To: Design
Subject: Kick-off, walking trainer for rehabilitation clinics

Clinics want patients with weak or paralysed legs to practise walking upright, with one therapist instead of three. We will build a wearable lower-limb exoskeleton with driven hips and knees, and a floor stand that holds it upright with its feet clear of the floor when nobody wears it.

**Wearers:** up to 100 kg, 1.60 to 1.90 m tall, hips 350 to 410 mm wide. One machine is adjusted to each patient in turn.

**Motion:**
- Hips from 20° back to 95° forward; knees from straight to 95°, so that the wearer can also sit.
- 40 N m continuous and 107 N m peak at each driven joint, and 100°/s.
- Total motor power is 800 W.
- Standing up is done with the arms on rails, and crutches or rails give balance.

**Size and mass:** at most 750 mm wide at the widest setting, for clinic doors. At most 30 kg without the stand.

**Use:** indoors, wiped down between patients. A one-hour session without a mains lead. The therapist steadies the wearer from behind and may pull backward on the machine with 400 N at one hand.

**Safety:** a stop within the therapist's reach that doesn't depend on software. After a stop or a power failure the wearer must not collapse. IEC 60601-1 and IEC 80601-2-78 apply.

**Volume and cost:** 50 a year, at a works cost of no more than EUR 18,000 each.

**Making it:** we are a small precision machining firm. There is no money for moulds or dies, and two fitters do all the assembly.

The designer's answer:

**What the wearer's weight and size ask**

I budget 24.6 kg for the machine. With a 100 kg wearer on the ball of one foot, that foot carries 124.6 × 9.81 = 1,220 N. This is the main load case for the leg.

Body height sets the lengths. A thigh is about 0.245 of it and the knee stands at about 0.285, so wearers of 1.60 to 1.90 m need 392 to 466 mm from hip to knee and 456 to 542 mm from knee to foot.

Two knees at 107 N m lift 100 kg if its weight lies no more than 2 × 107 / 981 = 0.218 m behind them. A seated wearer's weight lies further back, which is why the arms must help.

**Where the motors go**

Motors on the back with cables to the joints would keep the legs light. But 107 N m on a 38 mm radius pulls a cable with 2,800 N, and the cable's length would have to follow every leg adjustment. The drives therefore sit on the joints, outside the leg.

A ready-made motor with a planetary gearbox, set on the joint's axis, is 150 mm long or more. With 460 mm between the legs and 40 mm of joint on each side, the machine would be 840 mm wide. A flat drive is needed. Mine reaches 63 mm beyond the link.

**One drive for four joints**

Four joints share 800 W, so each gets a frameless 200 W motor, 69 mm across, with 0.45 N m continuous and 1.1 N m peak. A size 20 strain wave gear of 100:1 sits on the joint's axis. With the motor straight on it, the peak is 1.1 × 100 × 0.65 = 72 N m, which is too little. I put the motor 95 mm below the axis and add a toothed belt on 25 and 40 teeth, for 160:1 in all:

- continuous: 0.45 × 160 × 0.65 = 47 N m
- peak: 1.1 × 160 × 0.65 = 114 N m, held to the gear's repeated limit of 107 N m
- speed: 3,500 rpm / 160 = 131°/s

The foot lies 84 mm inward of the knee's bearing, so 1,220 N tilts that joint with about 103 N m. A crossed roller ring of 35 × 60 × 10 takes this alone. Two ball bearings 20 mm apart would each see 5 kN and make the joint thicker.

A hardened 5 mm pin in a curved slot ends the travel. At 34 mm radius it takes 107 / 0.034 = 3,150 N, or 160 MPa of shear.

**Holding the wearer after a stop**

A brake on the joint's output would have to hold the full torque itself. On the motor shaft, 0.8 N m becomes 0.8 × 160 = 128 N m. The price is that the belt lies in the holding path. One encoder on the motor and one on the output are compared, so a jumped tooth stops the machine.

Shorted windings alone would save two brakes at the hips, but let them sink slowly. All four joints therefore have the same brake.

**Legs that lengthen**

In the thigh, a 30 × 16 mm slider of 7075 runs between link and cap, with 52 mm still held at full length. It gives 370 to 490 mm.

The shank has a round 18 mm rod. Its sleeve gives 120 mm of travel and keeps 43 mm of rod. Another 50 mm there would pull the rod right out, so that part comes from a second clamp at the ankle, which keeps 46 mm. Knee to sole is 424 to 594 mm.

The load on the ball lies 130 mm in front of the rod and 76 mm inward, giving 159 and 93 N m. At a keyway that makes about 340 MPa. The rod is quenched and tempered 42CrMo4, with a yield near 750 MPa, ground and hard chromed for sliding. The keyways face the leg, on the neutral fibre of fore-and-aft bending. This covers yield only: the load returns at every step, so fatigue at the keyways and under the chrome still has to be worked out.

**A pelvis that widens**

Each hip arm rides on two 25 mm stainless tubes, clamped in a crossbeam behind the wearer. On a single tube only clamp friction would resist the hip's 107 N m. Two tubes 36 mm apart take it as a couple of 2,970 N. The bores hold 76 mm of tube at every width.

**Ankle and foot**

The ankle isn't driven, but the toe mustn't drag in swing. Plate and foot, taken as 3.4 kg at 86 mm in front of the pivot, pull it down with 2.9 N m. The heel spring is preloaded by 5 mm at about 54 N/mm, on a 17 mm lever, and holds 4.6 N m. A softer front spring works the other way. Each has its own plunger and shoulder, so they don't fight each other at level. The ankle swings 15° each way.

The foot of a 1.90 m wearer is about 290 mm long. With 3 mm of heel cradle and about 25 mm of shoe it takes 318 mm, and would overhang the 270 mm foot plate. A longer plate would load the rod on a longer lever. The last 50 mm are therefore a rubber toe piece on the tread, 15 mm thick together, which bends with the shoe.

**Cuffs**

The shin cuff sits 99 mm below the knee and feels 107 / 0.099 = 1,080 N at the knee's peak torque. The thigh cuff, 290 mm above the knee as hung, feels 370 N. So the shin and ankle shells carry a milled aluminium band, clamped to the frame by an M8 screw, while the thigh shell is nylon alone on a bolted knuckle.

**Making fifty a year**

Without moulds or dies, links, arms and drive housings are milled. The pockets of thigh link, crossbeam and ankle block have corners of 4.2 to 5.5 mm radius for ordinary end mills. Links and arms are 7075. Bearing and seal seats of a link are bored in one holding. Hubs and shafts are turned. Foot plates, back plate and box lid are laser cut. Covers, trays, cuff shells and the back box are sintered nylon, which needs no tool. Pads and straps are cut and sewn. Treads and toe pieces are cut from rubber sheet. Gears, motors, brakes, bearings, encoders and buckles are bought. The stand is sawn slotted profile with printed hooks.

**Power and cables**

Two lithium-ion packs in the back box hold 2 × 25.55 × 5.7 = 291 Wh. Each leg draws 400 / 25.55 = 16 A at rated power, through AWG12 wire and a 20 A fuse. One sleeved harness runs from the box to each hip, and another loops behind the thigh to the knee, with slack for bending and lengthening. The foot's sensor lead unplugs below the knee.

The stop button is on top of the box. One contact drops the legs' relays. The other closes the brakes and shorts all motor windings. Four open brakes at full voltage would take 1.6 A, and with 0.5 A for the logic more than their 2 A fuse. Once open, each is therefore held at 17 V.

**Assembly and service**

Each drive is built up on its link from the bearing outward: hub, gear, board, motor unit, belt, motor encoder. Rod and foot go into the shank before the knee is hung. Eight M5 screws from the leg's side join each drive to the link above. Harnesses, covers, cuffs and corset follow. Four screws free a cover and expose the belt and the board's plugs.

**Check against the brief**

- **Width:** met, 540 mm as hung and 666 mm at the widest setting.
- **Mass:** open. The budget is 24.6 kg, but adding up the pieces gives about 28.8 kg. Four stronger brakes, scaled from the present ones, would add about 0.3 kg. That makes 29.1 kg, close under the limit, and would raise the foot load by 3.6%. To be weighed.
- **Wearer's size:** met. Thigh 370 to 490 mm; knee to insole 406 to 576 mm; clear width 320 to 460 mm. With its toe piece the foot is 320 mm long, for the 318 mm that a 1.90 m wearer's shoe and the heel cradle take.
- **100 kg wearer:** missed until each length is locked, then to be load tested. An 8 mm foot plate would see an estimated 380 MPa at the ankle block's corner. Repeated at every step, that would crack 7075, so the plate is 12 mm thick: 380 × (8 / 12)² = 169 MPa. Pulsing from zero, that is ±85 MPa, where smooth 7075 bears about ±160 MPa fully reversed; the countersunk holes beside that corner are still to be calculated. Whether the length clamps hold 1,220 N also needs a test. A loose screw would drop the wearer, so a pin or notch must also lock each length. Where it goes, and what it leaves of rod and slider, has to be worked out.
- **Torque and speed:** met by calculation for 47 N m continuous at 131°/s. The 107 N m peak, at lower speed, isn't certain: the motor's 114 N m is only 7% more and assumes 65% efficiency, which must be measured. Motor temperature under the closed cover is to be tested.
- **Motor power:** met, 4 × 200 = 800 W.
- **Travel:** the joints meet it, with hips from -25 to 110° and knees from 0 to 110°. The soft belt misses it: an empty thigh cuff touches it from about 70 to 85° of hip flexion. The belt must be cut back there to clear it at 95°, and the waist strap, which runs 4 mm above the belt's lower edge, must move up with it. How far, and where the shoulder locks above the strap then go, has to be worked out. Sitting is to be tested with wearers.
- **One-hour session:** to be tested. The packs allow a mean of 291 W.
- **Stop:** the button is met. Not collapsing is missed if a belt breaks. Hips and knees lock up to 128 N m each, but a broken belt would free its joint. Every joint needs its brake on the gear's input shaft, clear of the belt, with 128 / 100 = 1.28 N m. Its place there has to be worked out; this may widen the drives.
- **400 N at a handle:** the handle, a bent aluminium tube of 22 × 2 mm on each hip arm, sees 97 MPa with the pull at its top end, against a yield near 240 MPa for 6061-T6. Arm and clamps are to be tested.
- **Stand:** floor clearance is met by calculation, tipping is open. Even a 1.60 m wearer takes 392 + 456 mm and 18 mm of insole, plate and tread, or 866 mm, and the longest legs take 490 + 594 = 1,084 mm. The hips hang at 1,094 mm, so the soles clear the floor by at least 10 mm and no leg must be shortened first. A push of a quarter of the weight at the top, 1,394 mm up, tips a base that reaches less than 0.25 × 1,394 = 349 mm from the centre of mass. Two floor bars of 720 mm give about 360 mm sideways, just 3% more. Fore and aft, the shoes bear from 319 mm in front of the hip axis to 404 mm behind it. That suffices only with the centre of mass 30 to 55 mm behind the axis; if the sum of the pieces puts it elsewhere, the stand's legs must be longer. Post and brackets are to be tested with this push.
- **Wiping down:** missed by the pads, straps and soft belt, whose fabric soaks up dirt and disinfectant. The pads need sealed covers, the straps and belt coated fabric.
- **Both standards:** to be tested.
- **Cost and assembly:** not costed. Pieces and hours have to be added up before release, against EUR 18,000 and what two fitters can do for fifty machines a year. One drive design for all joints, bought gear sets and no moulds serve it; the hip brakes add to it.

**What comes next**

1. Draw the brakes clear of the belts, the length locks, the cut-back soft belt, the sealed pads and the coated fabric; the model that follows doesn't have them yet.
2. Work out the locked rod, the brakes' supply and the mass again, and the centre of mass, cost and fitters' hours, then load test.
3. Release waits for these brakes, the length locks, the cut-back soft belt, the sealed pads, the coated fabric and the costing.

design.py (build123d, millimetres) builds the pieces and their assembly, and ends with product, the parts list, where each made piece names the folder of its shop programs. Its other words: bodies: what moves as one, the first standing still; joins: how the copies of a body hold; joints: a tree, each at 0 in the pose drawn; stops: copies that meet at the end of a range; couples: gears, screws, belts and cables; followers: pushed along until they touch; springs: their two ends; order: each copy with the way it comes from, and how far; show: about six seconds of the product at work; yearly: how many are made in a year; spec: the ratings, loads, sizes and flows of such a product; drives: what moves each axis; tools: tool points with their payload; harnesses: wires and cables with their ends, holds and runs, cut to length. Part 1 of 4:

FILE: design.py
"""Lower-limb rehabilitation exoskeleton with driven hips and knees, hanging on its display stand."""
import functools
import math
from contextlib import contextmanager

from build123d import *


# ---------------------------------------------------------------- skeleton
SOLE_Z, SHANK, THIGH, ANKLE_HIGH = 265, 444, 385, 89  # hung so high that the longest legs clear the floor by 10
KNEE_Z, ANKLE_Z = SOLE_Z + SHANK, SOLE_Z + ANKLE_HIGH
HIP_Z = KNEE_Z + THIGH
HIP_X, KNEE_X, FOOT_X = 207, 203, 109  # outer faces of thigh and shank link; middle of the foot
HIP_RANGE, KNEE_RANGE, ANKLE_SWING = (-25, 110), (0, 110), 15
WIDTH_RANGE, THIGH_RANGE, SHANK_RANGE = (-7, 63), (-15, 105), (-20, 100)
SOCKET_RANGE = (0, 50)  # the rod also draws out of the ankle rocker: knee to sole 424 to 594 in all

# ---------------------------------------------------------------- joint: Z outward along its axis from the link's outer face, Y up, X backward on the left leg
HEAD_D, HEAD_T, DISC_Z, NECK_Z, DOME_H = 76, 19, (-33, -20), -1, 7
NECK_R, ROOT_R, HIP_NECK, KNEE_NECK = 42, 5, (65, 24), (90, 33)  # a neck rises from its disc on a root radius, round the head; its angle, and where it starts
MAIN_BORE, MAIN_D, MAIN_Z = 35, 60, (-14.5, -4.5)  # crossed roller ring RB 3510
SHIM_T, NIP = 0.3, 0.03  # a shim on each ring of the main bearing, picked so that it is nipped when the flange seats
CLAMP_Z = MAIN_Z[1] + SHIM_T - NIP
SEAL_BORE, SEAL_D, SEAL_T = 42, 52, 4
PILOT_D, HUB_PCD, HUB_DOWEL, HUB_Z = 16, 24, (0, 17.5), (-22.5, 4)
HEAD_PCD, HEAD_DOWEL, STOP_R, STOP_D, STOP_L = 68, (0, 34), 34, 5, 16
SPLINE_D, SPLINE_PILOT, SPLINE_PCD, SPLINE_Z, CUP_D, CUP_L, CUP_BOSS = 70, 54, 62, (19.5, 27), 51.2, 21.5, (32, 3)  # strain wave cup set, size 20
CUP_Z = SPLINE_Z[0] - CUP_L
CUP_FLOOR = CUP_Z + CUP_BOSS[1]
WAVE_BORE, WAVE_Z, WAVE_SCREW_Z, CODE_RING = 9, (14, 26.5), 17, (40, 48, -3, -0.5)
KEY_L, KEY_DEPTH, WAVE_KEY, PULLEY_KEY = 8, {2: 1.2, 3: 1.8}, (3, 19), (2, 39.5)  # DIN 6885 keys: depth in the shaft by width; width and place
SEAT_PLAY, PRELOAD_GAP = 0.01, 0.6  # the small outer rings slide into H7 seats; the rotor's are preloaded by a wave washer
# The gear's thrust, 107 N either way, goes through shoulder or clip into the input shaft, and into a bearing that is clamped on both rings
FIXED_BEARING_Z, RETAINER, RETAINER_PCD, RETAINER_NIP, CLIP_GROOVE = 29, (32, 2), 24, 0.2, (7, 0.95)  # groove for DIN 6799
MOTOR_Y, MOTOR_D, MOTOR_PCD, STATOR_D, STATOR_Z, DRUM_D, DRUM_Z = -95, 82, 75.5, 69, (19, 32), 38, 23
SHIELD_Z, DECK_Z, WAIST, LOW_BEARING_Z, TOP_BEARING_Z = (12.5, 15), 35, 28, 16.5, 28.5
SHIELD_SPIGOT, SHIELD_RECESS = 3.5, 62  # the spigot stops 0.5 short of the stator
SHAFT_D, COLLAR_D, FLAT, BEARING_D, BEARING_T, SMALL_BEARING = 8, 10.5, 0.5, 16, 5, (6, 13)  # bearings 688 and 686
BRAKE_D, BRAKE_PCD, PHASE_EXIT = 48, 27, (29, -90)
BELT_PITCH, TEETH, PULLEY_Z, BELT_T, IDLER_Y, GEAR_RATIO = 3, (40, 25), (36, 47), 1.2, -52, 100  # HTD 3M
IDLER_BEARING, IDLER_THROW = (15, 24), 3  # 6802 bearings on an eccentric
ENCODER_ANGLE, ENCODER_Z, ENCODER_HOLES, BRACKET_T, MAGNET = 155, (48.8, 49.8), [(21, -4), (21, 4)], 4, (6, 2.5)  # about the motor's axis
COVER_TOP, COVER_END, COVER_HIGH, COVER_CROWN, COVER_APEX, COVER_EDGE, COVER_WALL = 42, -158, 63, 335, -22, 7, 2.5
COVER_HALF, COVER_RADII = 60, (52, 160, 38)  # top, flank and lower end of the egg outline
BLISTER, BLISTER_R, BLISTER_STEP = (-46, -12, 18, 42), 9, -56
DRAFT = 1
TRAY_T, TRAY_BOSS, PORT_Y, PORT_Z, PORT_W, PORT_T = 2, 5, -72, 12, 24, 3.5
COVER_SCREWS = [(s * x, y) for s in (1, -1) for x, y in ((45, -10.5), (30, -131))]
COVER_BOSS, BOARD_Z = 8, 6.5
TRAY_SCREWS = [(s * 20, y) for s in (1, -1) for y in (-61, -116)]
PCB_T, DRIVE_BOARD_HOLES = 1.6, [(s * x, y) for s in (1, -1) for x, y in ((46, -20), (36, -65))]
DRIVE_BOARD = [(41, -70), (41, -58), (53, -54), (53, -26), (50.5, -15), (38, -15), (30, -27), (18, -36.5), (8, -40)]  # half outline
FIT, GRIP, LEAD_IN = 0.04, 0.007, 0.5  # play of a slip fit, interference of a bearing (k5, N7)

# ---------------------------------------------------------------- thigh and shank
THIGH_END, THIGH_T, SLEEVE_HALF, CAP_TOP, SLIT_TOP, SLIT = -217, 13, 24, -55, -132, 1
THIGH_NECK_HALF, THIGH_NECK_Y, THIGH_NECK_END, THIGH_NECK_R = 32, (-80, -48), -120, 30  # wide walls where the slider's channel runs out from under the cap
SLIDER_W, SLIDER_T, SLIDER_L, SLIDE_PLAY, SLIDER_FLARE, SLIDE_PIN_Y = 30, 16, 325, 0.06, (42, 78), -185
CAP_SCREWS = [(s * 19.5, y) for s in (1, -1) for y in (-70, -125)]
PINCH_SCREWS = [(s * 20.5, -206) for s in (1, -1)]
TICKS = range(85, 176, 10)
SHANK_END, SHANK_T, SHANK_NECK_T, BLOCK_END, BLOCK_HALF, TUBE_HALF, TUBE_FACE = -207, 31, 14, -122, 28, 14, -5
ROD_D, ROD_Z, ROD_TOP, KEY_Y, SHANK_PINCH = 18, -18, -64, -197, (18.5, -189)
ROD_END, KEYWAY_SIZE, KEY_LIFT = -22, (4.1, 2), 0.3  # the rod's end, from the ankle's axis
KNEE_LUG = 28  # top of the flat-faced lug on the front of the knee's head
SAW_D, SAW_T, SHANK_SAW = 63, 1.5, (38.5, -185)
SOCKET_X, SOCKET_Z, SOCKET_L, WIRE_WAY = 21, -16, 12, (-111, -72)
ROD_X, KEY_TIP = KNEE_X + ROD_Z, ROD_D / 2 - KEYWAY_SIZE[1] + KEY_LIFT

# ---------------------------------------------------------------- ankle and foot
TREAD_T, PLATE_T, TAB_BLEND, ANKLE_W, ANKLE_TOP = 3, 12, 20, 42, 15
DECK = SOLE_Z + TREAD_T + PLATE_T
ANKLE_ENDS, PIVOT_Y = (-42, 52), 18  # Y from the rod, which passes in front of the pivot
ROCKER_W, COLLAR_W, COLLAR_SPAN, COLLAR_REACH, COLLAR_Z = 22, 26, (46, 74), 29, 63
ROCKER_ENDS, ROCKER_LOW, STEM_HALF, COLLAR_BACK, COLLAR_SCREW_Y, COLLAR_SAW, ROCKER_KEY_Z = (-35, 46), 18, 15, 22, 16, (35.5, 52), 51
ANKLE_PIN_D, BUSH_D, BUSH_L, PIN_RECESS = 12, 14, 11, 2.5
# A double-action ankle: each spring is shut in its bore under a plunger, which rests on its shoulder while the foot is level, and works one way only.
# The heel spring holds the foot level up to 4.6 N m. Over the whole stroke the wires go from 225 to 485 MPa (front) and from 270 to 510 (heel)
ANKLE_SPRINGS = {"Ankle spring": dict(wire=2.5, outer=23, active_coils=8, free_length=57, fitted_length=47),
                 "Heel spring": dict(wire=4, outer=23, active_coils=7, free_length=52, fitted_length=47)}
SPRING_Y, SPRING_FLOOR, SPRING_BORE = {"Ankle spring": -25, "Heel spring": 35}, DECK - ANKLE_Z, 25
PLUNGER_TIP, PLUNGER_D, PLUNGER_Z = {"Ankle spring": -6.5, "Heel spring": -13.5}, 8, (-27, -24)
BUTTON_HEAD, BUTTON_CROWN, BUTTON_SHANK, BUTTON_WELL = (10, 3), 16, (5, 4), {"Ankle spring": 13, "Heel spring": 16}
ANKLE_SCREWS = [(x, y) for x in (-14, 14) for y in (-35, 45)]
FOOT_HALF, TOE_Y, TOE_L, ARCH_Y, HEEL_Y, HEEL_R, INSOLE_T = 52, -200, 50, -35, 70, 42, 3
INSTEP_Y, INSTEP_Z, INSTEP_TILT, INSTEP_HIGH, INSTEP_R, INSTEP_RIVETS = -52, 15, 40, 52, 30, (-6.5, 6.5)
CRADLE_SCREWS = [(s * x, y) for s in (1, -1) for x, y in ((43, -42), (33, 28))]
FOOT_LEAD, CLIP_Z = (62, ANKLE_ENDS[1] + 5), -21

# ---------------------------------------------------------------- cuffs: X toward the leg, Y backward
SHELL_T, STRAP_T, STRAP_W, RIVET_GRIP = 3, 2, 25, 4.5
STRAP_EDGES, STRAP_LAP, BUCKLE_HALF, BUCKLE_BASE, BUCKLE_FLAT = (-STRAP_W / 2, STRAP_W / 2), 13, 22, 4, 15
LADDER_RISE, BUCKLE_SCREWS, BUCKLE_WASHER = STRAP_T + BUCKLE_BASE, (-8, 8), (12, 1)  # two M4 clamp the webbing to each buckle's base
SHELL_TIP, CUFF_FLAT, ROLL_GAP, NOSE_RIVETS, REAR_RIVETS, RIVET_LAND = 5, 12, 0.4, (12,), (26, 11), 4  # rivets from the shell's ends
EYE_T = 5  # the ladder strap's moulded eye
CUFF_RIVETS = {"Eye rivet": (6, EYE_T, 1.6), "Cuff rivet": (5, STRAP_T, 1)}  # diameter, strap and washer
KNUCKLE_Y, KNUCKLE_OUT, KNUCKLE_W, KNUCKLE_EAR, KNUCKLE_BASE = -95, 13, 28, 11, 4
SHIN_Y, SHIN_BRACKET_T, SHIN_SCREWS = -99, 12, [(-19, -13), (19, 13)]
BAND_W, BAND_LINER, BAND_SEAT, BAND_BOSS = 30, 2.5, 20, 26  # the metal band of a shank cuff: its width, the shell before it, half lengths of its seat and boss
# A shallow shell of an adult leg's radius carries a soft wrap, which is rolled up to radius r while it is empty.
# leg, root, ends: the shell's inner radius, thickest wall and end angles; off: from its inner face to the mount; high: its half height; wrap: degrees of the roll.
# The straps let out to girths of 660 (thigh), 470 (calf) and 300 (ankle)
CUFFS = {"thigh": dict(r=68, leg=100, root=12, ends=(-32, 66), off=13, high=32, buckle=-76, pad=10, wrap=540),
         "shin": dict(r=52, leg=70, root=14, ends=(-45, 76), off=14, high=30, buckle=-142, pad=8, wrap=520),
         "ankle": dict(r=47, leg=54, root=14, ends=(-45, 80), off=14, high=24, buckle=-134, pad=10, wrap=350)}
DROOP, SHIN_TILT, ANKLE_TILT = {1: 24, -1: 5}, {1: 19, -1: 12}, 28

# ---------------------------------------------------------------- pelvis
BEAM_Y, BEAM_UP, BEAM, BEAM_POCKET, BEAM_WEB, BEAM_SLIT, BEAM_SCREW_X = 165, 46, (320, 40, 78), (5, 84), 6, (45, 2), 143
BEAM_Z = HIP_Z + BEAM_UP
TUBE_D, TUBE_WALL, TUBE_PITCH, TUBE_SEAT, NECK_ANGLE = 25, 2.5, 36, 24, HIP_NECK[0]
ARM_TOP, ARM_LOW, ARM_END, ARM_BACK, ARM_FLARE = 82, 10, 216, -29, (50, 68)
ARM_MID = (ARM_BACK + NECK_Z) / 2
TUBE_FROM, TUBE_TO = BEAM_POCKET[0] - WIDTH_RANGE[0], HIP_X + ARM_BACK + TUBE_SEAT
TUBE_STOP_X = BEAM_POCKET[1] - WIDTH_RANGE[1] - 3.5
ARM_LUG = (-14, 47, -9)  # front, top and outer face of the lug on the hip disc
ARM_TIE = (85, 77)  # cable tie on the arm's back
HANDLE_Y, HANDLE_D, HANDLE_WALL, HANDLE_SEAT, HANDLE_BOLT = 200, 22, 2, 50, 18
HANDLE_LEGS, HANDLE_LEAN, HANDLE_R, GRIP_D, GRIP_L = (54, 128), 3, 88, 30, 131
BACK_PLATE, BACK_PLATE_Z = (200, 5), (1108, 1351)
BACK_Y = BEAM_Y - BEAM[1] / 2 - BACK_PLATE[1]
PLATE_SCREWS = [(x, z) for x in (-60, 60) for z in (-22, 22)]
CORSET_SCREWS = [(x, z) for x in (-45, 45) for z in (1149, 1244)]
CORSET_BAR = (30, 1129, 1269, 3)  # width, ends and thickness of the bars that clamp the corset's cloth to the back plate
BOX, BOX_Z, BOX_WALL, BOX_R, BOX_BOSS, BOX_PORT = (220, 180, 75), 1271, 3, 14, 9, (-65, 40)
BOX_SCREWS = [(-88, -2), (88, -2), (-39, -78), (88, 66)]
LID_SCREWS = [(x, y) for x in (-101, 101) for y in (-81, 81)]
PACK, PACK_X, PACK_YS = (133, 39, 69), -27.5, (28, 67.2)  # 7S2P of 18650 cells
POWER_BOARD, POWER_AT, MAIN_BOARD, MAIN_AT, BOARD_MARGIN = (130, 74), (30, -44), (52, 74), (-69, -44), 4.5
STOP_WELL = (32, 5)
STOP_AT = (76, BOX[1] / 2 - STOP_WELL[1], 45)  # on the box's top, open to a blow from either hand and clear of a backrest
SWITCH_AT, CHARGE_AT, KEYPAD_AT, KEYPAD, SOUND_AT = (78, 40), (78, 14), (-62, -30), (76, 44, 1), (-66, -68)
AERIAL_NOTCH = (-74, -68, -20)  # keeps the back plate's metal away from the radio's aerial
BELT_Z, BELT_HALF, BELT_FRONT, BACK_FLAT, FRONT_FLAT = (1127, 1276), 149, -82, 72, 63
CLOTH_T, LINING_T = 2, 6  # stiff cloth that takes the seams, and the padding laminated to it
WING_T, BINDING_W = CLOTH_T + LINING_T, 9
PAD_Z, PAD_T, CUSHION_T, SHOULDER_X, SHOULDER_W = (1090, 1381), 15, 10, 42, 60
SHOULDER_DROP, SHOULDER_FOLD, SHOULDER_FOLDS, SHOULDER_LOCK_Z = 235, 110, 5, 1198  # 830 of free strap, stowed in folds inside the belt
WAIST_Z, WAIST_W, WAIST_BUCKLE_X, WAIST_BAR, TAIL_W = 1156, 50, -12, -23, 15

# ---------------------------------------------------------------- stand: 30 x 30 profile with 8 mm slots
PROFILE, SHOE_WALL, SHOE_L, POST_Y, BAR_Z, BAR_L, BASE_Y, BASE_L, TOE_END = 30, 3, 42, 100, 1074, 344, 390, 720, -290
ANGLE_LEG, ANGLE_T, ANGLE_HOLE, SLOT_LIP, HOOK_X = 38, 4, 24, 2.2, 157
FORK_HIGH, FORK_X = 72, (138, 166)
BASE_Z = SHOE_WALL + PROFILE / 2
STAND_CUTS = {"post": BAR_Z - BASE_Z - PROFILE, "bar": BAR_L, "base": BASE_L, "leg": BASE_Y - PROFILE / 2 - TOE_END}

PITCH = {2.5: 0.45, 3: 0.5, 4: 0.7, 5: 0.8, 6: 1, 7: 0.5, 8: 1.25}
CUT = Mode.SUBTRACT
X, Y, Z = Vector(1, 0, 0), Vector(0, 1, 0), Vector(0, 0, 1)
sin, cos = lambda a: math.sin(math.radians(a)), lambda a: math.cos(math.radians(a))

# ================================================================ features
TABLES = [[]]


def piece(make):
    """Builds a piece once, and keeps its table of holes and turned steps as part.table."""
    @functools.cache
    @functools.wraps(make)
    def built(*sizes):
        TABLES.append([])
        part = make(*sizes)
        part.table = TABLES.pop()
        return part
    return built


def other_hand(left):
    flip = lambda v: Vector(-v.X, v.Y, v.Z)
    TABLES[-1] += [dict(row, at=flip(row["at"]), out=flip(row["out"])) for row in left.table]
    with BuildPart() as p:
        mirror(left, Plane.YZ)
    return p.part


def circle_of(count, pcd, first=0, centre=(0, 0)):
    return [(centre[0] + pcd / 2 * cos(first + 360 * k / count), centre[1] + pcd / 2 * sin(first + 360 * k / count)) for k in range(count)]


def on(spots, z):
    return [(x, y, z) for x, y in spots]


def both_sides(half):
    return [*half, *((-x, *rest) for x, *rest in reversed(half))]


def corners_of(size, centre=(0, 0)):
    return [(centre[0] + i * (size[0] / 2 - BOARD_MARGIN), centre[1] + k * (size[1] / 2 - BOARD_MARGIN)) for i in (-1, 1) for k in (-1, 1)]


def profile(corners, discs=(), blend=0):
    """A sketch through corners (x, y[, radius]), blended into discs (y, diameter) on the Y axis."""
    points = [c[:2] for c in corners]
    if sum(a[0] * b[1] - a[1] * b[0] for a, b in zip(points, points[1:] + points[:1])) < 0:
        points.reverse()
    with BuildSketch(mode=Mode.PRIVATE) as s:
        Polygon(*points, align=None)
        for y, d in discs:
            with Locations((0, y)):
                Circle(d / 2)
        for y, d in discs:
            fillet([v for v in s.vertices() if abs(math.hypot(v.X, v.Y - y) - d / 2) < 1e-4 and abs(v.Y - y) > 1], blend)
        for x, y, *radius in corners:
            if radius:
                fillet(s.vertices().sort_by_distance((x, y, 0))[0], radius[0])
    return s.sketch


def slab(sketch, z0, z1, plane=Plane.XY, mode=Mode.ADD):
    extrude(plane.offset(z0) * sketch, z1 - z0, dir=plane.z_dir, mode=mode)


def block(x0, x1, y0, y1, z0, z1, r=0, plane=Plane.XY, mode=Mode.ADD):
    slab(profile([(x, y, r) if r else (x, y) for x, y in ((x0, y0), (x1, y0), (x1, y1), (x0, y1))]), z0, z1, plane, mode)


def slot(a, b, width, z0, z1, plane=Plane.XY, mode=CUT):
    with BuildSketch(mode=Mode.PRIVATE) as s:
        SlotCenterPoint(((a[0] + b[0]) / 2, (a[1] + b[1]) / 2), b, width)
    slab(s.sketch, z0, z1, plane, mode)


def along(at, way):
    way = Vector(way).normalized()
    return Plane(at, x_dir=X if abs(way.Z) > 0.999 else Z, z_dir=way).location


def peg(d, length, at, way, mode=Mode.ADD):
    with Locations(along(at, way)):
        Cylinder(d / 2, length, align=(Align.CENTER, Align.CENTER, Align.MIN), mode=mode)


def barrel(d, z0, z1, spots=((0, 0),), mode=Mode.ADD):
    with Locations(*on(spots, (z0 + z1) / 2)):
        Cylinder(d / 2, z1 - z0, mode=mode)


def spun(corners, mode=Mode.ADD):
    revolve(Plane.XZ * profile(corners), Axis.Z, mode=mode)


def stepped(z0, steps, side, edge):
    """The (radius, z) line of steps (diameter, up to z), with a chamfer on each edge that stands out. side: 1 outside, -1 in a bore."""
    line = []
    for k, (d, z1) in enumerate(steps):
        for z, other, way in ((z0, k - 1, 1), (z1, k + 1, -1)):
            rise = side * (d - steps[other][0]) / 2 if 0 <= other < len(steps) else edge
            c = min(edge, rise) if d and rise > 0 else 0
            line += [(d / 2 - side * c, z), (d / 2, z + way * c)][::way] if c else [(d / 2, z)]
        z0 = z1
    return [p for k, p in enumerate(line) if not k or math.dist(p, line[k - 1]) > 1e-6]


def turned(z0, outside, inside=None, edge=0.3):
    outer, inner = stepped(z0, outside, 1, edge), stepped(z0, inside or [(0, outside[-1][1])], -1, edge)
    spun(outer + inner[::-1])
    TABLES[-1].append(dict(kind="turned", outer=outer, inner=inner))


def hole(kind, d, depth, spots, out, **more):
    for at in spots:
        peg(d, depth, at, -out, CUT)
        TABLES[-1].append(dict(kind=kind, d=d, depth=depth, at=Vector(at), out=out, **more))


def countersink(d, at, out):
    with Locations(along(at, -out)):
        Cone(d / 2, d / 2 - min(d / 2 - 0.5, 5), min(d / 2 - 0.5, 5), align=(Align.CENTER, Align.CENTER, Align.MIN), mode=CUT)


def drilled(d, depth, spots, out=Z, sink=0, counter=None, through=True):
    hole("drill", d, depth, spots, out, sink=sink, through=through)
    if counter:
        hole("counterbore", *counter, spots, out)
    for at in spots if sink else ():
        countersink(sink, at, out)


def tapped(d, depth, spots, out=Z, through=False):
    core, drill_depth = round(d - PITCH[d], 2), depth + (0 if through else 3 * PITCH[d])
    hole("tap", d, depth, spots, out, core=core, drill_depth=drill_depth, through=through)
    for at in () if through else spots:
        peg(core, drill_depth, at, -out, CUT)


def reamed(d, depth, spots, out=Z, through=False, lead=0.3):
    core, drill_depth = round(d - (0.2 if d < 8 else 0.3), 1), depth + (0 if through else 0.8)
    hole("ream", d, depth, spots, out, core=core, drill_depth=drill_depth, through=through, sink=lead and d + 2 * lead)
    for at in spots:
        if lead:
            countersink(d + 2 * lead, at, out)
        if not through:
            peg(core, drill_depth, at, -out, CUT)


def seat(d, depth, at, out=Z):
    """A bored H7 seat with a flat shoulder and a lead-in."""
    hole("seat", d, depth, [at], out)
    with Locations(along(at, -out)):
        Cone(d / 2 + LEAD_IN, d / 2, LEAD_IN, align=(Align.CENTER, Align.CENTER, Align.MIN), mode=CUT)


class Band:
    """Padding or webbing standing on edge. Its right face starts at a point and follows legs: a length, or (inner radius, degrees to the left).
    edges: its lower and upper edge, as numbers or as a function of the share of its length."""

    def __init__(self, t, start, heading, legs, edges):
        self.t, self.start, self.heading, self.legs, self.edges = t, start, heading, legs, edges
        self.lengths = [math.radians(abs(leg[1])) * (leg[0] + t / 2) if isinstance(leg, tuple) else leg for leg in legs]
        self.length = sum(self.lengths)

    def across(self, s):
        """The points on its right and left face, s along it."""
        p, h = Vector(self.start), self.heading
        left = lambda a: Vector(-sin(a), cos(a))
        for leg, length in zip(self.legs, self.lengths):
            run = max(0, min(s, length))
            if isinstance(leg, tuple):
                r, turn = leg[0] + self.t if leg[1] > 0 else -leg[0], leg[1] * run / length
                p, h = p + (left(h) - left(h + turn)) * r, h + turn
            else:
                p += Vector(cos(h), sin(h)) * run
            s -= length
        return p, p + left(h) * self.t

    def heights(self, s):
        return self.edges(min(1, max(0, s / self.length))) if callable(self.edges) else self.edges

    def solid(self, holes=()):
        """holes: (how far along, height, diameter)."""
        with BuildPart() as p:
            s = 0
            for leg, length in zip(self.legs, self.lengths):
                if callable(self.edges):
                    count = max(6, min(40, round(length / 5)))
                    loft([self.section(s + length * k / count) for k in range(count + 1)])
                elif isinstance(leg, tuple):
                    a, b = self.across(s)
                    centre = a + (b - a).normalized() * (leg[0] + self.t if leg[1] > 0 else -leg[0])
                    revolve(self.section(s), Axis(centre, Z * leg[1]), abs(leg[1]))
                else:
                    extrude(self.section(s), length, dir=(self.across(s + length)[0] - self.across(s)[0]).normalized())
                s += length
            for s, z, d in holes:
                a, b = self.across(s)
                peg(d, 3 * self.t, a * 2 - b + Z * z, b - a, CUT)
        TABLES[-1].append(dict(kind="band", band=self, holes=holes))
        return p.part

    def section(self, s):
        (a, b), (low, high) = self.across(s), self.heights(s)
        return Face(Wire.make_polygon([a + Z * low, b + Z * low, b + Z * high, a + Z * high]))


def fade(f, start, end):
    """0 before start, rising gently to 1 at end."""
    return max(0, (f - start) / (end - start)) ** 3


def ease(f, start, end):
    """0 before start and 1 at end, level at both."""
    t = max(0, (f - start) / (end - start))
    return t ** 3 * (10 - 15 * t + 6 * t * t)


def ring(bore, d, z0, z1, edge=0.3):
    with BuildPart() as p:
        turned(z0, [(d, z1)], [(bore, z1)], edge)
    return p.part


# ================================================================ drive
JOURNAL = SHAFT_D + GRIP
HUB_SCREWS, SPLINE_SCREWS, BETWEEN_SPLINE_SCREWS = circle_of(8, HUB_PCD, 22.5), circle_of(16, SPLINE_PCD), circle_of(16, HEAD_PCD, 11.25)
HEAD_SCREWS = [(x, y) for x, y in BETWEEN_SPLINE_SCREWS if abs(y) > 10]  # twelve, clear of the read head
RETAINER_SCREWS = circle_of(3, RETAINER_PCD, 90)
ENCODER, BRACKET_FEET = Pos(0, MOTOR_Y) * Rot(0, 0, ENCODER_ANGLE), [(MOTOR_PCD / 2 * cos(a), MOTOR_PCD / 2 * sin(a)) for a in (-9, 9)]
READER_WINDOW, READER_SCREWS = 5, [(-HEAD_D / 2, y, 10) for y in (-4, 4)]
BELT_MID = sum(PULLEY_Z) / 2
PULLEY_R = [teeth * BELT_PITCH / math.tau - 0.38 for teeth in TEETH]
IDLER = (-16.5, IDLER_Y)  # takes up a 291 belt, from 1.3 less to 1.8 more; it is set to 50 N a span, by its tone
IDLER_SCREW = (IDLER[0], IDLER_Y + IDLER_THROW)


@piece
def make_output_hub():
    with BuildPart() as p:
        turned(HUB_Z[0], [(PILOT_D - FIT, DISC_Z[1]), (SEAL_BORE, MAIN_Z[0]), (MAIN_BORE + GRIP, CLAMP_Z), (PILOT_D - FIT, HUB_Z[1])],
               [(0, HUB_Z[1] - BEARING_T - 2), (11, HUB_Z[1] - BEARING_T), (SMALL_BEARING[1] + SEAT_PLAY, HUB_Z[1])])
        tapped(5, CLAMP_Z - DISC_Z[1], on(HUB_SCREWS, DISC_Z[1]), -Z, through=True)
        tapped(3, 8.5, [(0, 0, HUB_Z[0])], -Z)
        reamed(3, 3, on([HUB_DOWEL], DISC_Z[1]), -Z)
    return p.part


@piece
def make_clamp_ring():
    with BuildPart() as p:
        turned(CLAMP_Z, [(44, CODE_RING[2]), (CODE_RING[0] - FIT, CODE_RING[3])], [(PILOT_D, CUP_Z), (34, CODE_RING[3])])
        drilled(5.5, CUP_Z - CLAMP_Z, on(HUB_SCREWS, CUP_Z))
    return p.part


@piece
def make_cup_washer():
    """Keeps the screw heads off the flexspline's diaphragm."""
    with BuildPart() as p:
        turned(CUP_FLOOR, [(CUP_BOSS[0], HUB_Z[1])], [(PILOT_D, HUB_Z[1])])
        drilled(5.5, HUB_Z[1] - CUP_FLOOR, on(HUB_SCREWS, HUB_Z[1]))
    return p.part


@piece
def make_gear_housing():
    top = SPLINE_Z[0]
    with BuildPart() as p:
        turned(CLAMP_Z, [(MAIN_D - FIT, 0), (HEAD_D, top)], [(SPLINE_PILOT, top)])
        block(-HEAD_D, 0, -5, 5, MAIN_Z[1], READER_WINDOW, mode=CUT)
        drilled(3.4, top, on(HEAD_SCREWS, top), counter=(6, 6))
        tapped(3, 8.5, on(SPLINE_SCREWS, top))
        reamed(3, 4.5, on([HEAD_DOWEL], 0), -Z)
        tapped(2.5, 6, READER_SCREWS, -X)
    return p.part


@piece
def make_drive_housing():
    motor, lip = [(0, MOTOR_Y)], SPLINE_Z[1] - 2.5
    with BuildPart() as p:
        slab(profile(both_sides([(WAIST, MOTOR_Y + 10), (WAIST, -10)]), [(0, HEAD_D), (MOTOR_Y, MOTOR_D)], 20), SPLINE_Z[1], DECK_Z)
        barrel(HEAD_D, lip, SPLINE_Z[1])
        barrel(MOTOR_D, SHIELD_Z[1], SPLINE_Z[1], motor)
        seat(SPLINE_D, SPLINE_Z[1] - lip, (0, 0, lip), -Z)
        barrel(53, SPLINE_Z[1], FIXED_BEARING_Z + RETAINER_NIP, mode=CUT)
        seat(STATOR_D, STATOR_Z[1] - SHIELD_Z[1], (0, MOTOR_Y, SHIELD_Z[1]), -Z)
        barrel(26, TOP_BEARING_Z, STATOR_Z[1], motor)
        for y, mouth, shoulder in ((0, FIXED_BEARING_Z + RETAINER_NIP, FIXED_BEARING_Z + BEARING_T), (MOTOR_Y, TOP_BEARING_Z, TOP_BEARING_Z + BEARING_T + PRELOAD_GAP)):
            seat(BEARING_D + SEAT_PLAY, shoulder - mouth, (0, y, mouth), -Z)
            drilled(13.5, DECK_Z - shoulder, [(0, y, DECK_Z)])
        drilled(3.4, DECK_Z - FIXED_BEARING_Z - RETAINER_NIP, on(RETAINER_SCREWS, DECK_Z), sink=6.8)
        slot((PHASE_EXIT[0] - 1.5, PHASE_EXIT[1]), (PHASE_EXIT[0] - 1.5, PHASE_EXIT[1] + 4), 11, STATOR_Z[1], DECK_Z)
        drilled(3.4, DECK_Z - SPLINE_Z[1], on(SPLINE_SCREWS, DECK_Z), counter=(6, 3))
        tapped(5, DECK_Z - SPLINE_Z[1], on([IDLER_SCREW], DECK_Z), through=True)
        tapped(3, 7, [(ENCODER * Pos(at)).position for at in on(BRACKET_FEET, DECK_Z)])
        tapped(3, 6.5, on(circle_of(4, MOTOR_PCD, 45, motor[0]), SHIELD_Z[1]), -Z)
    return p.part


@piece
def make_end_shield():
    top = LOW_BEARING_Z + BEARING_T
    with BuildPart() as p:
        turned(SHIELD_Z[0], [(MOTOR_D, SHIELD_Z[1]), (STATOR_D - FIT, SHIELD_Z[1] + SHIELD_SPIGOT), (35, top)],
               [(SHIELD_RECESS, SHIELD_Z[1]), (13.5, LOW_BEARING_Z), (BEARING_D + SEAT_PLAY, top)])
        drilled(3.4, SHIELD_Z[1] - SHIELD_Z[0], on(circle_of(4, MOTOR_PCD, 45), SHIELD_Z[0]), -Z)
        tapped(3, top - SHIELD_Z[1], on(circle_of(3, BRAKE_PCD, 90), SHIELD_Z[1]), -Z, through=True)
    return p.part


@piece
def make_bearing_retainer():
    """Draws the outer ring of the input shaft's fixed bearing against its shoulder."""
    d, t = RETAINER
    with BuildPart() as p:
        turned(FIXED_BEARING_Z - t, [(d, FIXED_BEARING_Z)], [(13.5, FIXED_BEARING_Z)], 0.2)
        tapped(3, t, on(RETAINER_SCREWS, FIXED_BEARING_Z), through=True)
    return p.part


def shaft_flat(d, z0, z1):
    block(d / 2 - FLAT, d, -d, d, z0, z1, mode=CUT)
    TABLES[-1].append(dict(kind="flat", x=d / 2 - FLAT, span=(z0, z1)))


def keyway(d, width, depth, ends):
    slot((0, ends[0]), (0, ends[1]), width, d / 2 - depth, d, Plane.YZ)
    TABLES[-1].append(dict(kind="keyway", x=d / 2 - depth, width=width, depth=depth, span=ends))


def key_seat(d, width, z):
    keyway(d, width, KEY_DEPTH[width], [z + s * (KEY_L - width) / 2 for s in (-1, 1)])


def hub_keyway(d, width, z0, z1):
    block(0, d / 2 - KEY_DEPTH[width] + width + 0.2, -width / 2, width / 2, z0, z1, mode=CUT)


@piece
def make_key(width):
    with BuildPart() as p:
        slot(((width - KEY_L) / 2, 0), ((KEY_L - width) / 2, 0), width, 0, width, mode=Mode.ADD)
    return p.part


@piece
def make_input_shaft():
    end = PULLEY_Z[1] - 0.5  # short of the pulley's face, so that the end screw clamps pulley and inner ring against the collar
    (groove, wide), r = CLIP_GROOVE, WAVE_BORE / 2
    with BuildPart() as p:
        turned(HUB_Z[1] - BEARING_T, [(SMALL_BEARING[0] + GRIP, HUB_Z[1]), (SHAFT_D, WAVE_Z[0] - 3), (WAVE_BORE - FIT / 2, WAVE_Z[1]), (WAVE_BORE + 3, FIXED_BEARING_Z - 0.5),
                                      (COLLAR_D, FIXED_BEARING_Z), (JOURNAL, FIXED_BEARING_Z + BEARING_T), (SHAFT_D - FIT / 2, end)], edge=0.2)
        spun([(groove / 2, WAVE_Z[0] - wide), (r, WAVE_Z[0] - wide), (r, WAVE_Z[0]), (groove / 2, WAVE_Z[0])], CUT)
        tapped(3, 7, [(0, 0, end)])
        key_seat(WAVE_BORE, *WAVE_KEY)
        key_seat(SHAFT_D, *PULLEY_KEY)
    return p.part


@piece
def make_rotor_shaft():
    """Not magnetic, for the encoder's magnet in its end; the rotor ring has its own yoke."""
    with BuildPart() as p:
        turned(6, [(SHAFT_D - FIT / 2, LOW_BEARING_Z), (JOURNAL, LOW_BEARING_Z + BEARING_T), (COLLAR_D, DRUM_Z - 1), (DRUM_D + 2, DRUM_Z), (DRUM_D - FIT, TOP_BEARING_Z - 0.5),
                   (COLLAR_D, TOP_BEARING_Z), (JOURNAL, TOP_BEARING_Z + BEARING_T), (SHAFT_D - FIT / 2, PULLEY_Z[1])], edge=0.2)
        barrel(MAGNET[0] + 0.1, PULLEY_Z[1] - MAGNET[1], PULLEY_Z[1], mode=CUT)
        shaft_flat(SHAFT_D, 5, 14)
        key_seat(SHAFT_D, *PULLEY_KEY)
    return p.part


@piece
def make_idler_eccentric():
    neck, top = PULLEY_Z[0] + 2 * BEARING_T, PULLEY_Z[0] + 2 * BEARING_T + 2
    with BuildPart() as p:
        turned(PULLEY_Z[0], [(IDLER_BEARING[0] + GRIP, neck), (IDLER_BEARING[0] + 3, top)])
        for s in (1, -1):  # flats for a 14 spanner
            block(s * 7, s * 12, -12, 12, neck + 0.6, top, mode=CUT)
        drilled(5.3, top - PULLEY_Z[0], [(0, IDLER_THROW, top)])
    return p.part


@piece
def make_encoder_bracket():
    """X outward from the motor's axis."""
    x = ENCODER_HOLES[0][0]
    with BuildPart() as p:
        block(x - 4.5, MOTOR_D / 2 + 1.5, -11, 11, DECK_Z, DECK_Z + BRACKET_T, 4)
        block(x - 4.5, x + 5, -8, 8, DECK_Z, ENCODER_Z[0], 2)
        drilled(3.4, BRACKET_T, on(BRACKET_FEET, DECK_Z + BRACKET_T), sink=6.8)
        drilled(1.7, 7, on(ENCODER_HOLES, ENCODER_Z[0]))
    return p.part


def egg_centres():
    """Centres of the top, flank and end arcs of the cover's outline."""
    top, flank, end = COVER_RADII
    a, b = COVER_TOP - top, COVER_END + end
    down = ((flank - top) ** 2 - (flank - end) ** 2 + (a - b) ** 2) / (2 * (a - b))
    return Vector(0, a), Vector(-math.sqrt((flank - top) ** 2 - down ** 2), a - down), Vector(0, b)


def egg(inset=0):
    top, flank, end = egg_centres()
    r = COVER_RADII[1] - inset
    high, wide, low = (flank + way.normalized() * r for way in (top - flank, X, end - flank))
    far = lambda v: (-v.X, v.Y)
    with BuildSketch(mode=Mode.PRIVATE) as s:
        with BuildLine():
            ThreePointArc(low, wide, high)
            ThreePointArc(high, (0, COVER_TOP - inset), far(high))
            ThreePointArc(far(high), far(wide), far(low))
            ThreePointArc(far(low), (0, COVER_END + inset), low)
        make_face()
    return s.sketch


def port(side):
    """The face on the tray's rim that takes a cable gland; Y is the joint's axis."""
    flank = egg_centres()[1]
    out = Vector(math.sqrt(COVER_RADII[1] ** 2 - (PORT_Y - flank.Y) ** 2), PORT_Y - flank.Y)
    way = Vector(side * out.X, out.Y).normalized()
    return Plane((side * (flank.X + out.X), PORT_Y, PORT_Z), x_dir=Z.cross(way), z_dir=way)


@functools.cache
def cover_body(inset):
    rise = COVER_HIGH + 5
    with BuildPart(mode=Mode.PRIVATE) as body:
        loft([Pos(0, 0, z) * egg(inset + (z - TRAY_T) * sin(DRAFT)) for z in (TRAY_T - inset, rise)], ruled=True)
        with Locations((0, COVER_APEX, COVER_HIGH - COVER_CROWN)):
            Sphere(COVER_CROWN - inset, rotation=(90, 0, 0), mode=Mode.INTERSECT)
        fillet([e for e in body.edges() if e.bounding_box().min.Z > 20], COVER_EDGE - inset)
    return body.part


def blister(side, inset):
    """Room for the wires beside the plugs."""
    y0, y1, z0, z1 = BLISTER
    with BuildPart(mode=Mode.PRIVATE) as dome:
        with Locations((side * (COVER_HALF - 9), (y0 + y1) / 2, (z0 + z1) / 2)):
            Box(*(size - 2 * inset for size in (30, y1 - y0, z1 - z0)))
        fillet(dome.edges(), BLISTER_R - inset)
    return dome.part


@piece
def make_drive_cover():
    outside, room, core, notch = cover_body(0), cover_body(COVER_WALL), cover_body(1), PORT_W / 2 + 0.3
    with BuildPart() as bosses:
        for x, y in COVER_SCREWS:
            with BuildSketch(Plane.XY.offset(TRAY_BOSS)), Locations((x, y)):
                Circle(COVER_BOSS / 2)
                Rectangle(9, 4, math.degrees(math.atan2(y - egg_centres()[1].Y, 4.3 * x)), align=(Align.MIN, Align.CENTER))  # rib to the wall
            extrude(amount=COVER_HIGH)
        add(core, mode=Mode.INTERSECT)
    with BuildPart() as p:
        add(outside)
        for side in (1, -1):
            add(blister(side, 0))
        block(BLISTER_STEP, BLISTER[0] + BLISTER_R, BLISTER[2] + 1, BLISTER[3] - 1, -COVER_HALF - 1, COVER_HALF + 1, 2, Plane.YZ)  # step under each blister
        add(room, mode=CUT)
        for side in (1, -1):
            add(blister(side, COVER_WALL), mode=CUT)
            slab(profile(both_sides([(notch + 1, -20), (notch, notch, 4.3)])), -8, 4, port(side), CUT)
        add(bosses.part)
        barrel(4, TRAY_BOSS, TRAY_BOSS + 7, COVER_SCREWS, CUT)
    return p.part


def drive_tray(glands):
    with BuildPart() as p:
        slab(egg(COVER_WALL + 0.3), TRAY_T, TRAY_BOSS - 0.3)  # dust lip inside the cover
        slab(egg(COVER_WALL + 1.8), TRAY_T, TRAY_BOSS, mode=CUT)
        block(-60, 60, 16, 60, 0, TRAY_BOSS, mode=CUT)
        barrel(8, TRAY_T, TRAY_BOSS, COVER_SCREWS)
        barrel(7, TRAY_T, BOARD_Z, DRIVE_BOARD_HOLES)
        slab(egg(COVER_WALL + 0.3), 0, BOARD_Z, mode=Mode.INTERSECT)
        slab(egg(), 0, TRAY_T)
        for side in (1, -1):
            slab(profile(both_sides([(PORT_W / 2, -PORT_Z), (PORT_W / 2, PORT_W / 2, 4)])), -PORT_T, 0.2, port(side))
            block(-10, 10, TRAY_T - PORT_Z, 10, -8, -PORT_T, plane=port(side), mode=CUT)
            if side in glands:
                peg(12.3, 8, port(side).offset(1).origin, -port(side).z_dir, CUT)
            else:  # way for the foot socket's wires
                slot((side * SOCKET_X, WIRE_WAY[1] - 3), (side * SOCKET_X, WIRE_WAY[1] - 7), 5.5, 0, TRAY_T)
        barrel(HEAD_D + 1, 0, TRAY_BOSS, mode=CUT)
        drilled(3.4, TRAY_BOSS, on(COVER_SCREWS, 0), -Z, sink=6.8)
        drilled(3.4, TRAY_T, on(TRAY_SCREWS, TRAY_T))
        drilled(2.4, BOARD_Z, on(DRIVE_BOARD_HOLES, BOARD_Z))
    return p.part


@piece
def make_hip_tray():
    return drive_tray((1, -1))


@piece
def make_knee_tray_left():
    return drive_tray((1,))


@piece
def make_knee_tray_right():
    return other_hand(make_knee_tray_left())


@piece
def make_joint_dome():
    r, z, top = HEAD_D / 2, DISC_Z[0], DISC_Z[0] - DOME_H
    with BuildPart() as p:
        spun([(0, top), (21, top, 30), (r - 0.5, z - 1.5), (r - 0.5, z), (r - 3, z), (20.7, top + 1.7, 25), (5, top + 1.7, 1), (5, HUB_Z[0]), (0, HUB_Z[0])])
        drilled(3.4, 20, [(0, 0, top)], -Z, sink=6.8)
    return p.part


def bare_board(corners, holes):
    with BuildPart() as p:
        slab(profile(corners), 0, PCB_T)
        barrel(3.2, 0, PCB_T, holes, CUT)
    TABLES[-1].append(dict(kind="board", corners=corners, holes=holes))
    return p.part


@piece
def make_drive_board():
    return bare_board(both_sides(DRIVE_BOARD), DRIVE_BOARD_HOLES)


# ---------------------------------------------------------------- bought parts of the drive
@piece
def make_flexspline():
    r, boss, floor = CUP_D / 2, CUP_BOSS[0] / 2, CUP_FLOOR
    with BuildPart() as p:
        spun([(PILOT_D / 2, CUP_Z), (boss, CUP_Z), (boss, floor - 0.5), (r, floor - 0.5, 1.5), (r, SPLINE_Z[1]), (r - 0.5, SPLINE_Z[1]), (r - 0.5, floor, 1), (PILOT_D / 2, floor)])
        barrel(5.5, CUP_Z, floor, HUB_SCREWS, CUT)
    return p.part


@piece
def make_circular_spline():
    with BuildPart() as p:
        turned(SPLINE_Z[0] - 2.5, [(SPLINE_PILOT - FIT, SPLINE_Z[0]), (SPLINE_D - FIT, SPLINE_Z[1])], [(CUP_D + 0.2, SPLINE_Z[1])])
        barrel(3.5, *SPLINE_Z, circle_of(16, SPLINE_PCD), CUT)
    return p.part


@piece
def make_wave_generator():
    with BuildPart() as p:
        turned(WAVE_Z[0], [(20, WAVE_Z[1] - 6.5), (CUP_D - 1.2, WAVE_Z[1])], [(WAVE_BORE, WAVE_Z[1])])
        spun([(19, WAVE_Z[1] - 1), (23, WAVE_Z[1] - 1), (23, WAVE_Z[1]), (19, WAVE_Z[1])], CUT)
        hub_keyway(WAVE_BORE, WAVE_KEY[0], *WAVE_Z)
        peg(3, 5, (5.2, 0, WAVE_SCREW_Z), X, CUT)
    return p.part


@piece
def make_stator():
    z0, z1 = STATOR_Z
    with BuildPart() as p:
        turned(z0, [(STATOR_D - FIT, z1)], [(65, z0 + 3.5), (45, z1 - 3.5), (65, z1)])
        with Locations((0, 0, (z0 + z1) / 2)), PolarLocations(27.6, 18, 10):  # coils
            Box(8.4, 7, z1 - z0 - 1.4)
    return p.part


@piece
def make_pulley(k):
    r, (z0, z1) = PULLEY_R[k], PULLEY_Z
    with BuildPart() as p:
        turned((FIXED_BEARING_Z, TOP_BEARING_Z)[k] + BEARING_T, [(COLLAR_D, z0), (2 * r + 4, z0 + 0.7), (2 * r, z1 - 0.7), (2 * r + 4, z1)], [(SHAFT_D, z1)], 0.2)
        barrel(1.8, z0 + 0.7, z1 - 0.7, circle_of(TEETH[k], 2 * r - 0.7), CUT)
        hub_keyway(SHAFT_D, PULLEY_KEY[0], TOP_BEARING_Z, z1)
        peg(3, r + 1, (0, 0, BELT_MID), X, CUT)
    return p.part


@piece
def make_toothed_belt():
    centres = [Vector(0, 0), Vector(IDLER), Vector(0, MOTOR_Y)]
    with BuildPart() as p:  # the teeth are left off
        for grow, mode in ((BELT_T, Mode.ADD), (0, CUT)):
            radii, spans = [PULLEY_R[0] + grow, grow - BELT_T - IDLER_BEARING[1] / 2, PULLEY_R[1] + grow], []
            for a, b in ((0, 1), (1, 2), (2, 0)):
                way = centres[b] - centres[a]
                out = way.normalized().rotate(Axis.Z, -math.degrees(math.acos((radii[a] - radii[b]) / way.length)))
                spans.append((centres[a] + out * radii[a], centres[b] + out * radii[b]))
            with BuildSketch(Plane.XY.offset(BELT_MID)):
                with BuildLine():
                    for k, crest in enumerate((Y, -X, -Y)):
                        ThreePointArc(spans[k - 1][1], centres[k] + crest * radii[k], spans[k][0])
                        Line(*spans[k])
                make_face()
            extrude(amount=4.5, both=True, mode=mode)
    return p.part


@piece
def make_brake():
    with BuildPart() as p:
        turned(3, [(BRAKE_D, 10.5), (BRAKE_D - 4, 13), (BRAKE_D, SHIELD_Z[1])], [(18.4, SHIELD_Z[1])])
        drilled(3.4, 12, on(circle_of(3, BRAKE_PCD, 90), 3), -Z, counter=(6, 5.5))
    return p.part


@piece
def make_brake_hub():
    with BuildPart() as p:
        turned(6, [(18, 14)], [(SHAFT_D + FIT, 14)])
        block(SHAFT_D / 2 - FLAT, 6, -3, 3, 6, 14)
    return p.part


@piece
def make_read_head():
    r = HEAD_D / 2
    with BuildPart() as p:
        block(-r - 3, -r + 3, -9, 9, 2.5, 14)
        barrel(HEAD_D, 0, 15, mode=CUT)
        block(-r - 0.1, -SPLINE_PILOT / 2, -4.5, 4.5, 0.3, 4.6)
        block(1 - MAIN_D / 2, -SPLINE_PILOT / 2, -4.5, 4.5, CODE_RING[3], 0.3)
        block(1 - MAIN_D / 2, -CODE_RING[1] / 2 - 0.6, -4.5, 4.5, *CODE_RING[2:])
        for at in READER_SCREWS:
            peg(2.9, 8, Vector(at) - X * 4, X, CUT)
    return p.part


@piece
def make_motor_encoder():
    z0, z1 = ENCODER_Z
    with BuildPart() as p:
        slab(profile([(-4, -4, 2), (16, -8), (31, -8, 2), (31, 8, 2), (16, 8), (-4, 4, 2)]), z0, z1)
        block(-2.5, 2.5, -2.5, 2.5, z0 - 1, z0)
        block(26, 31, -3.5, 3.5, z0 - 2.4, z0)
        barrel(2.4, z0, z1, ENCODER_HOLES, CUT)
    return p.part


@piece
def make_shaft_clip():
    with BuildPart() as p:
        turned(0, [(14, 0.9)], [(CLIP_GROOVE[0], 0.9)], 0)
        block(0, 8, -2.9, 2.9, 0, 1, mode=CUT)
    return p.part


# ================================================================ links
def joint_head(neck):
    """The lower link's head: seats for main bearing and seal, and the stop pin."""
    barrel(HEAD_D, -HEAD_T, -neck)
    seat(MAIN_D - GRIP, -MAIN_Z[0], (0, 0, 0))
    seat(SEAL_D, HEAD_T + MAIN_Z[0], (0, 0, MAIN_Z[0]))
    tapped(3, 7.5, on(HEAD_SCREWS, 0))
    tapped(3, 7, on(TRAY_SCREWS, 0))
    reamed(3, 4, on([HEAD_DOWEL], 0))
    reamed(STOP_D - FIT / 2, STOP_L - 4, [(0, -STOP_R, -HEAD_T)], -Z)

def output_disc(neck, swing):
    """The upper link's disc: room for the head, the hub's flange pattern, and the curved slot that ends the swing."""
    spun([(0, DISC_Z[1]), (NECK_R, DISC_Z[1], ROOT_R), (NECK_R, 0), (0, 0)], CUT)
    slab(profile([(-NECK_R, DISC_Z[1]), (neck[1], DISC_Z[1], ROOT_R), (neck[1], 0), (-NECK_R, 0)]), -HEAD_D, HEAD_D, Plane.XZ.rotated((0, 0, neck[0])), CUT)
    with BuildSketch(mode=Mode.PRIVATE) as track:
        with BuildLine(mode=Mode.PRIVATE):
            arc = CenterArc((0, 0), STOP_R, swing[0] - 90, swing[1] - swing[0])
        SlotArc(arc.edge(), STOP_D + 0.2)
    slab(track.sketch, DISC_Z[1] - 4, DISC_Z[1], mode=CUT)
    thick = DISC_Z[1] - DISC_Z[0]
    reamed(PILOT_D, thick, [(0, 0, DISC_Z[1])], through=True)
    reamed(3, thick, on([HUB_DOWEL], DISC_Z[1]), through=True)
    drilled(5.5, thick, on(HUB_SCREWS, DISC_Z[1]))


def flare_radius(span, back):
    rise = back - DISC_Z[0]
    return ((span[1] - span[0]) ** 2 + rise ** 2) / (2 * rise)


def flare(span, back, end, plane):
    """Thins a link from its disc's inner face to back, in a hollow curve over span."""
    with BuildSketch(mode=Mode.PRIVATE) as s:
        with BuildLine():
            TangentArc((span[1], back), (span[0], DISC_Z[0]), tangent=(-1, 0))
            Polyline((span[0], DISC_Z[0]), (end, DISC_Z[0]), (end, back), (span[1], back))
        make_face()
    slab(s.sketch, -2 * HEAD_D, 2 * HEAD_D, plane, CUT)


SLEEVE_EDGE = [(26, THIGH_END, 3), (26, -196, 3), (21, -190, 9), (21, -176, 9), (SLEEVE_HALF, -164, 9)]


@piece
def make_thigh_link():
    half, floor = SLIDER_W / 2, SLIDER_T / 2 - THIGH_T
    neck = [(SLEEVE_HALF, THIGH_NECK_END, THIGH_NECK_R), *((THIGH_NECK_HALF, y, THIGH_NECK_R) for y in THIGH_NECK_Y), (SLEEVE_HALF, -10)]
    with BuildPart() as p:
        slab(profile(both_sides(SLEEVE_EDGE + neck), [(0, HEAD_D)], 9), -THIGH_T, 0)
        block(-half, half, THIGH_END - 10, SLIDER_L - THIGH - THIGH_RANGE[0] + 1, -THIGH_T, floor, 5.5, mode=CUT)
        joint_head(THIGH_T)
        tapped(4, THIGH_T, on(CAP_SCREWS, 0), through=True)
        drilled(5.5, THIGH_T, on(PINCH_SCREWS, 0))
        reamed(6, -floor, [(0, SLIDE_PIN_Y, 0)], through=True)
    return p.part


KNUCKLE_SCREWS = [(x, 0) for x, _ in CAP_SCREWS[::2]]


@piece
def make_thigh_cap():
    half, back = SLIDER_W / 2, -2 * THIGH_T
    with BuildPart() as p:
        slab(profile(both_sides([*SLEEVE_EDGE, (SLEEVE_HALF, CAP_TOP, 5)])), back, -THIGH_T)
        block(-half, half, THIGH_END, CAP_TOP, -THIGH_T - SLIDER_T / 2, 0, mode=CUT)
        block(-30, 30, THIGH_END, SLIT_TOP, -THIGH_T - SLIT, 0, mode=CUT)  # the pinch screws draw this gap shut
        drilled(4.5, THIGH_T, on(CAP_SCREWS, back), -Z, counter=(7.4, 4.5))
        tapped(5, THIGH_T - SLIT, on(PINCH_SCREWS, back), -Z, through=True)
        tapped(4, THIGH_T, [(x, KNUCKLE_Y, back) for x, _ in KNUCKLE_SCREWS], -Z, through=True)
    return p.part


SLIDER_BACK = NECK_Z - SLIDER_T + SLIDE_PLAY


@piece
def make_thigh_slider_left():
    half, pin = (SLIDER_W - 0.1) / 2, THIGH + SLIDE_PIN_Y
    with BuildPart() as p:
        slab(profile(both_sides([(35, 10), (half, 80, 120), (half, SLIDER_L, 6)]), [(0, HEAD_D)], 30), DISC_Z[0], NECK_Z)
        flare(SLIDER_FLARE, SLIDER_BACK, SLIDER_L, Plane.YZ)
        output_disc(KNEE_NECK, KNEE_RANGE)
        slot((0, pin + THIGH_RANGE[0]), (0, pin + THIGH_RANGE[1]), 6.2, NECK_Z - 6, NECK_Z)
        for y in TICKS:  # length scale
            slot((-half - 2, y), (-half + 5, y), 2.2, NECK_Z - 1, NECK_Z)
    return p.part


@piece
def make_thigh_slider_right():
    return other_hand(make_thigh_slider_left())


@piece
def make_shank_link_left():
    edge = [(TUBE_HALF, BLOCK_END, 5.5), (BLOCK_HALF, BLOCK_END, 2), (BLOCK_HALF, CAP_TOP + 1, 6), (19, -45, 9), (19, -10)]
    lug = [(-TUBE_HALF, SHANK_END, 2), (25, SHANK_END, 4), (25, -180, 6), (TUBE_HALF, -168, 9)]
    with BuildPart() as p:
        slab(profile(lug + both_sides(edge), [(0, HEAD_D)], 9), -SHANK_T, 0)
        block(-45, 45, CAP_TOP, 45, -SHANK_T, -SHANK_NECK_T, mode=CUT)
        block(-45, 45, SHANK_END, BLOCK_END - 6, TUBE_FACE, 0, mode=CUT)
        slab(profile([(-HEAD_D / 2, 0), (-HEAD_D / 2, KNEE_LUG, 2), (-27, KNEE_LUG, 9), (-18, KNEE_LUG + 5), (0, 0)]), -SHANK_NECK_T, 0)
        joint_head(SHANK_NECK_T)
        slot((-SOCKET_X, WIRE_WAY[0] + 3.25), (-SOCKET_X, WIRE_WAY[1] - 3.25), 6.5, SOCKET_Z - 3, 0)
        reamed(ROD_D, ROD_TOP - SHANK_RANGE[0] + 1 - SHANK_END, [(0, SHANK_END, ROD_Z)], -Y, lead=LEAD_IN)
        with Locations(along((0, ROD_TOP - SHANK_RANGE[0] + 1.8, ROD_Z), Y)):  # the drill's point opens the bore to the air
            Cone((ROD_D - 0.3) / 2, 0, 3.2, align=(Align.CENTER, Align.CENTER, Align.MIN), mode=CUT)
        slot(SHANK_SAW, (SHANK_SAW[0], SHANK_END - SAW_D), SAW_D, ROD_Z - SAW_T / 2, ROD_Z + SAW_T / 2)
        drilled(5.5, TUBE_FACE - ROD_Z - SAW_T / 2, on([SHANK_PINCH], TUBE_FACE))
        tapped(5, SHANK_T + ROD_Z - SAW_T / 2, on([SHANK_PINCH], -SHANK_T), -Z, through=True)
        tapped(4, 7, [(x, SHIN_Y + y, -SHANK_T) for x, y in both_sides(SHIN_SCREWS)], -Z)
        tapped(4, SHANK_T + ROD_Z - ROD_D / 2 + 0.5, [(0, KEY_Y, -SHANK_T)], -Z, through=True)
        hole("counterbore", 12, 6, [(-SOCKET_X, BLOCK_END - 5.5, SOCKET_Z)], -Y)
        tapped(7, SOCKET_L + 1, [(-SOCKET_X, BLOCK_END + 0.5, SOCKET_Z)], -Y)  # size 00 socket, M7 x 0.5
    return p.part


@piece
def make_shank_link_right():
    return other_hand(make_shank_link_left())


ROD_L = KNEE_Z + ROD_TOP - ANKLE_Z


@piece
def make_shank_rod():
    """Z from the ankle's axis. Both keyways face the leg, on the neutral fibre of fore-and-aft bending."""
    with BuildPart() as p:
        turned(ROD_END, [(ROD_D - SLIDE_PLAY, ROD_L)], edge=LEAD_IN)
        keyway(ROD_D, *KEYWAY_SIZE, [KNEE_Z + KEY_Y - ANKLE_Z + travel for travel in SHANK_RANGE])
        keyway(ROD_D, *KEYWAY_SIZE, [ROCKER_KEY_Z - travel for travel in SOCKET_RANGE[::-1]])
    return p.part


# ================================================================ ankle and foot
def button_seat(name):
    return 0, SPRING_Y[name], PLUNGER_TIP[name] + BUTTON_HEAD[1]
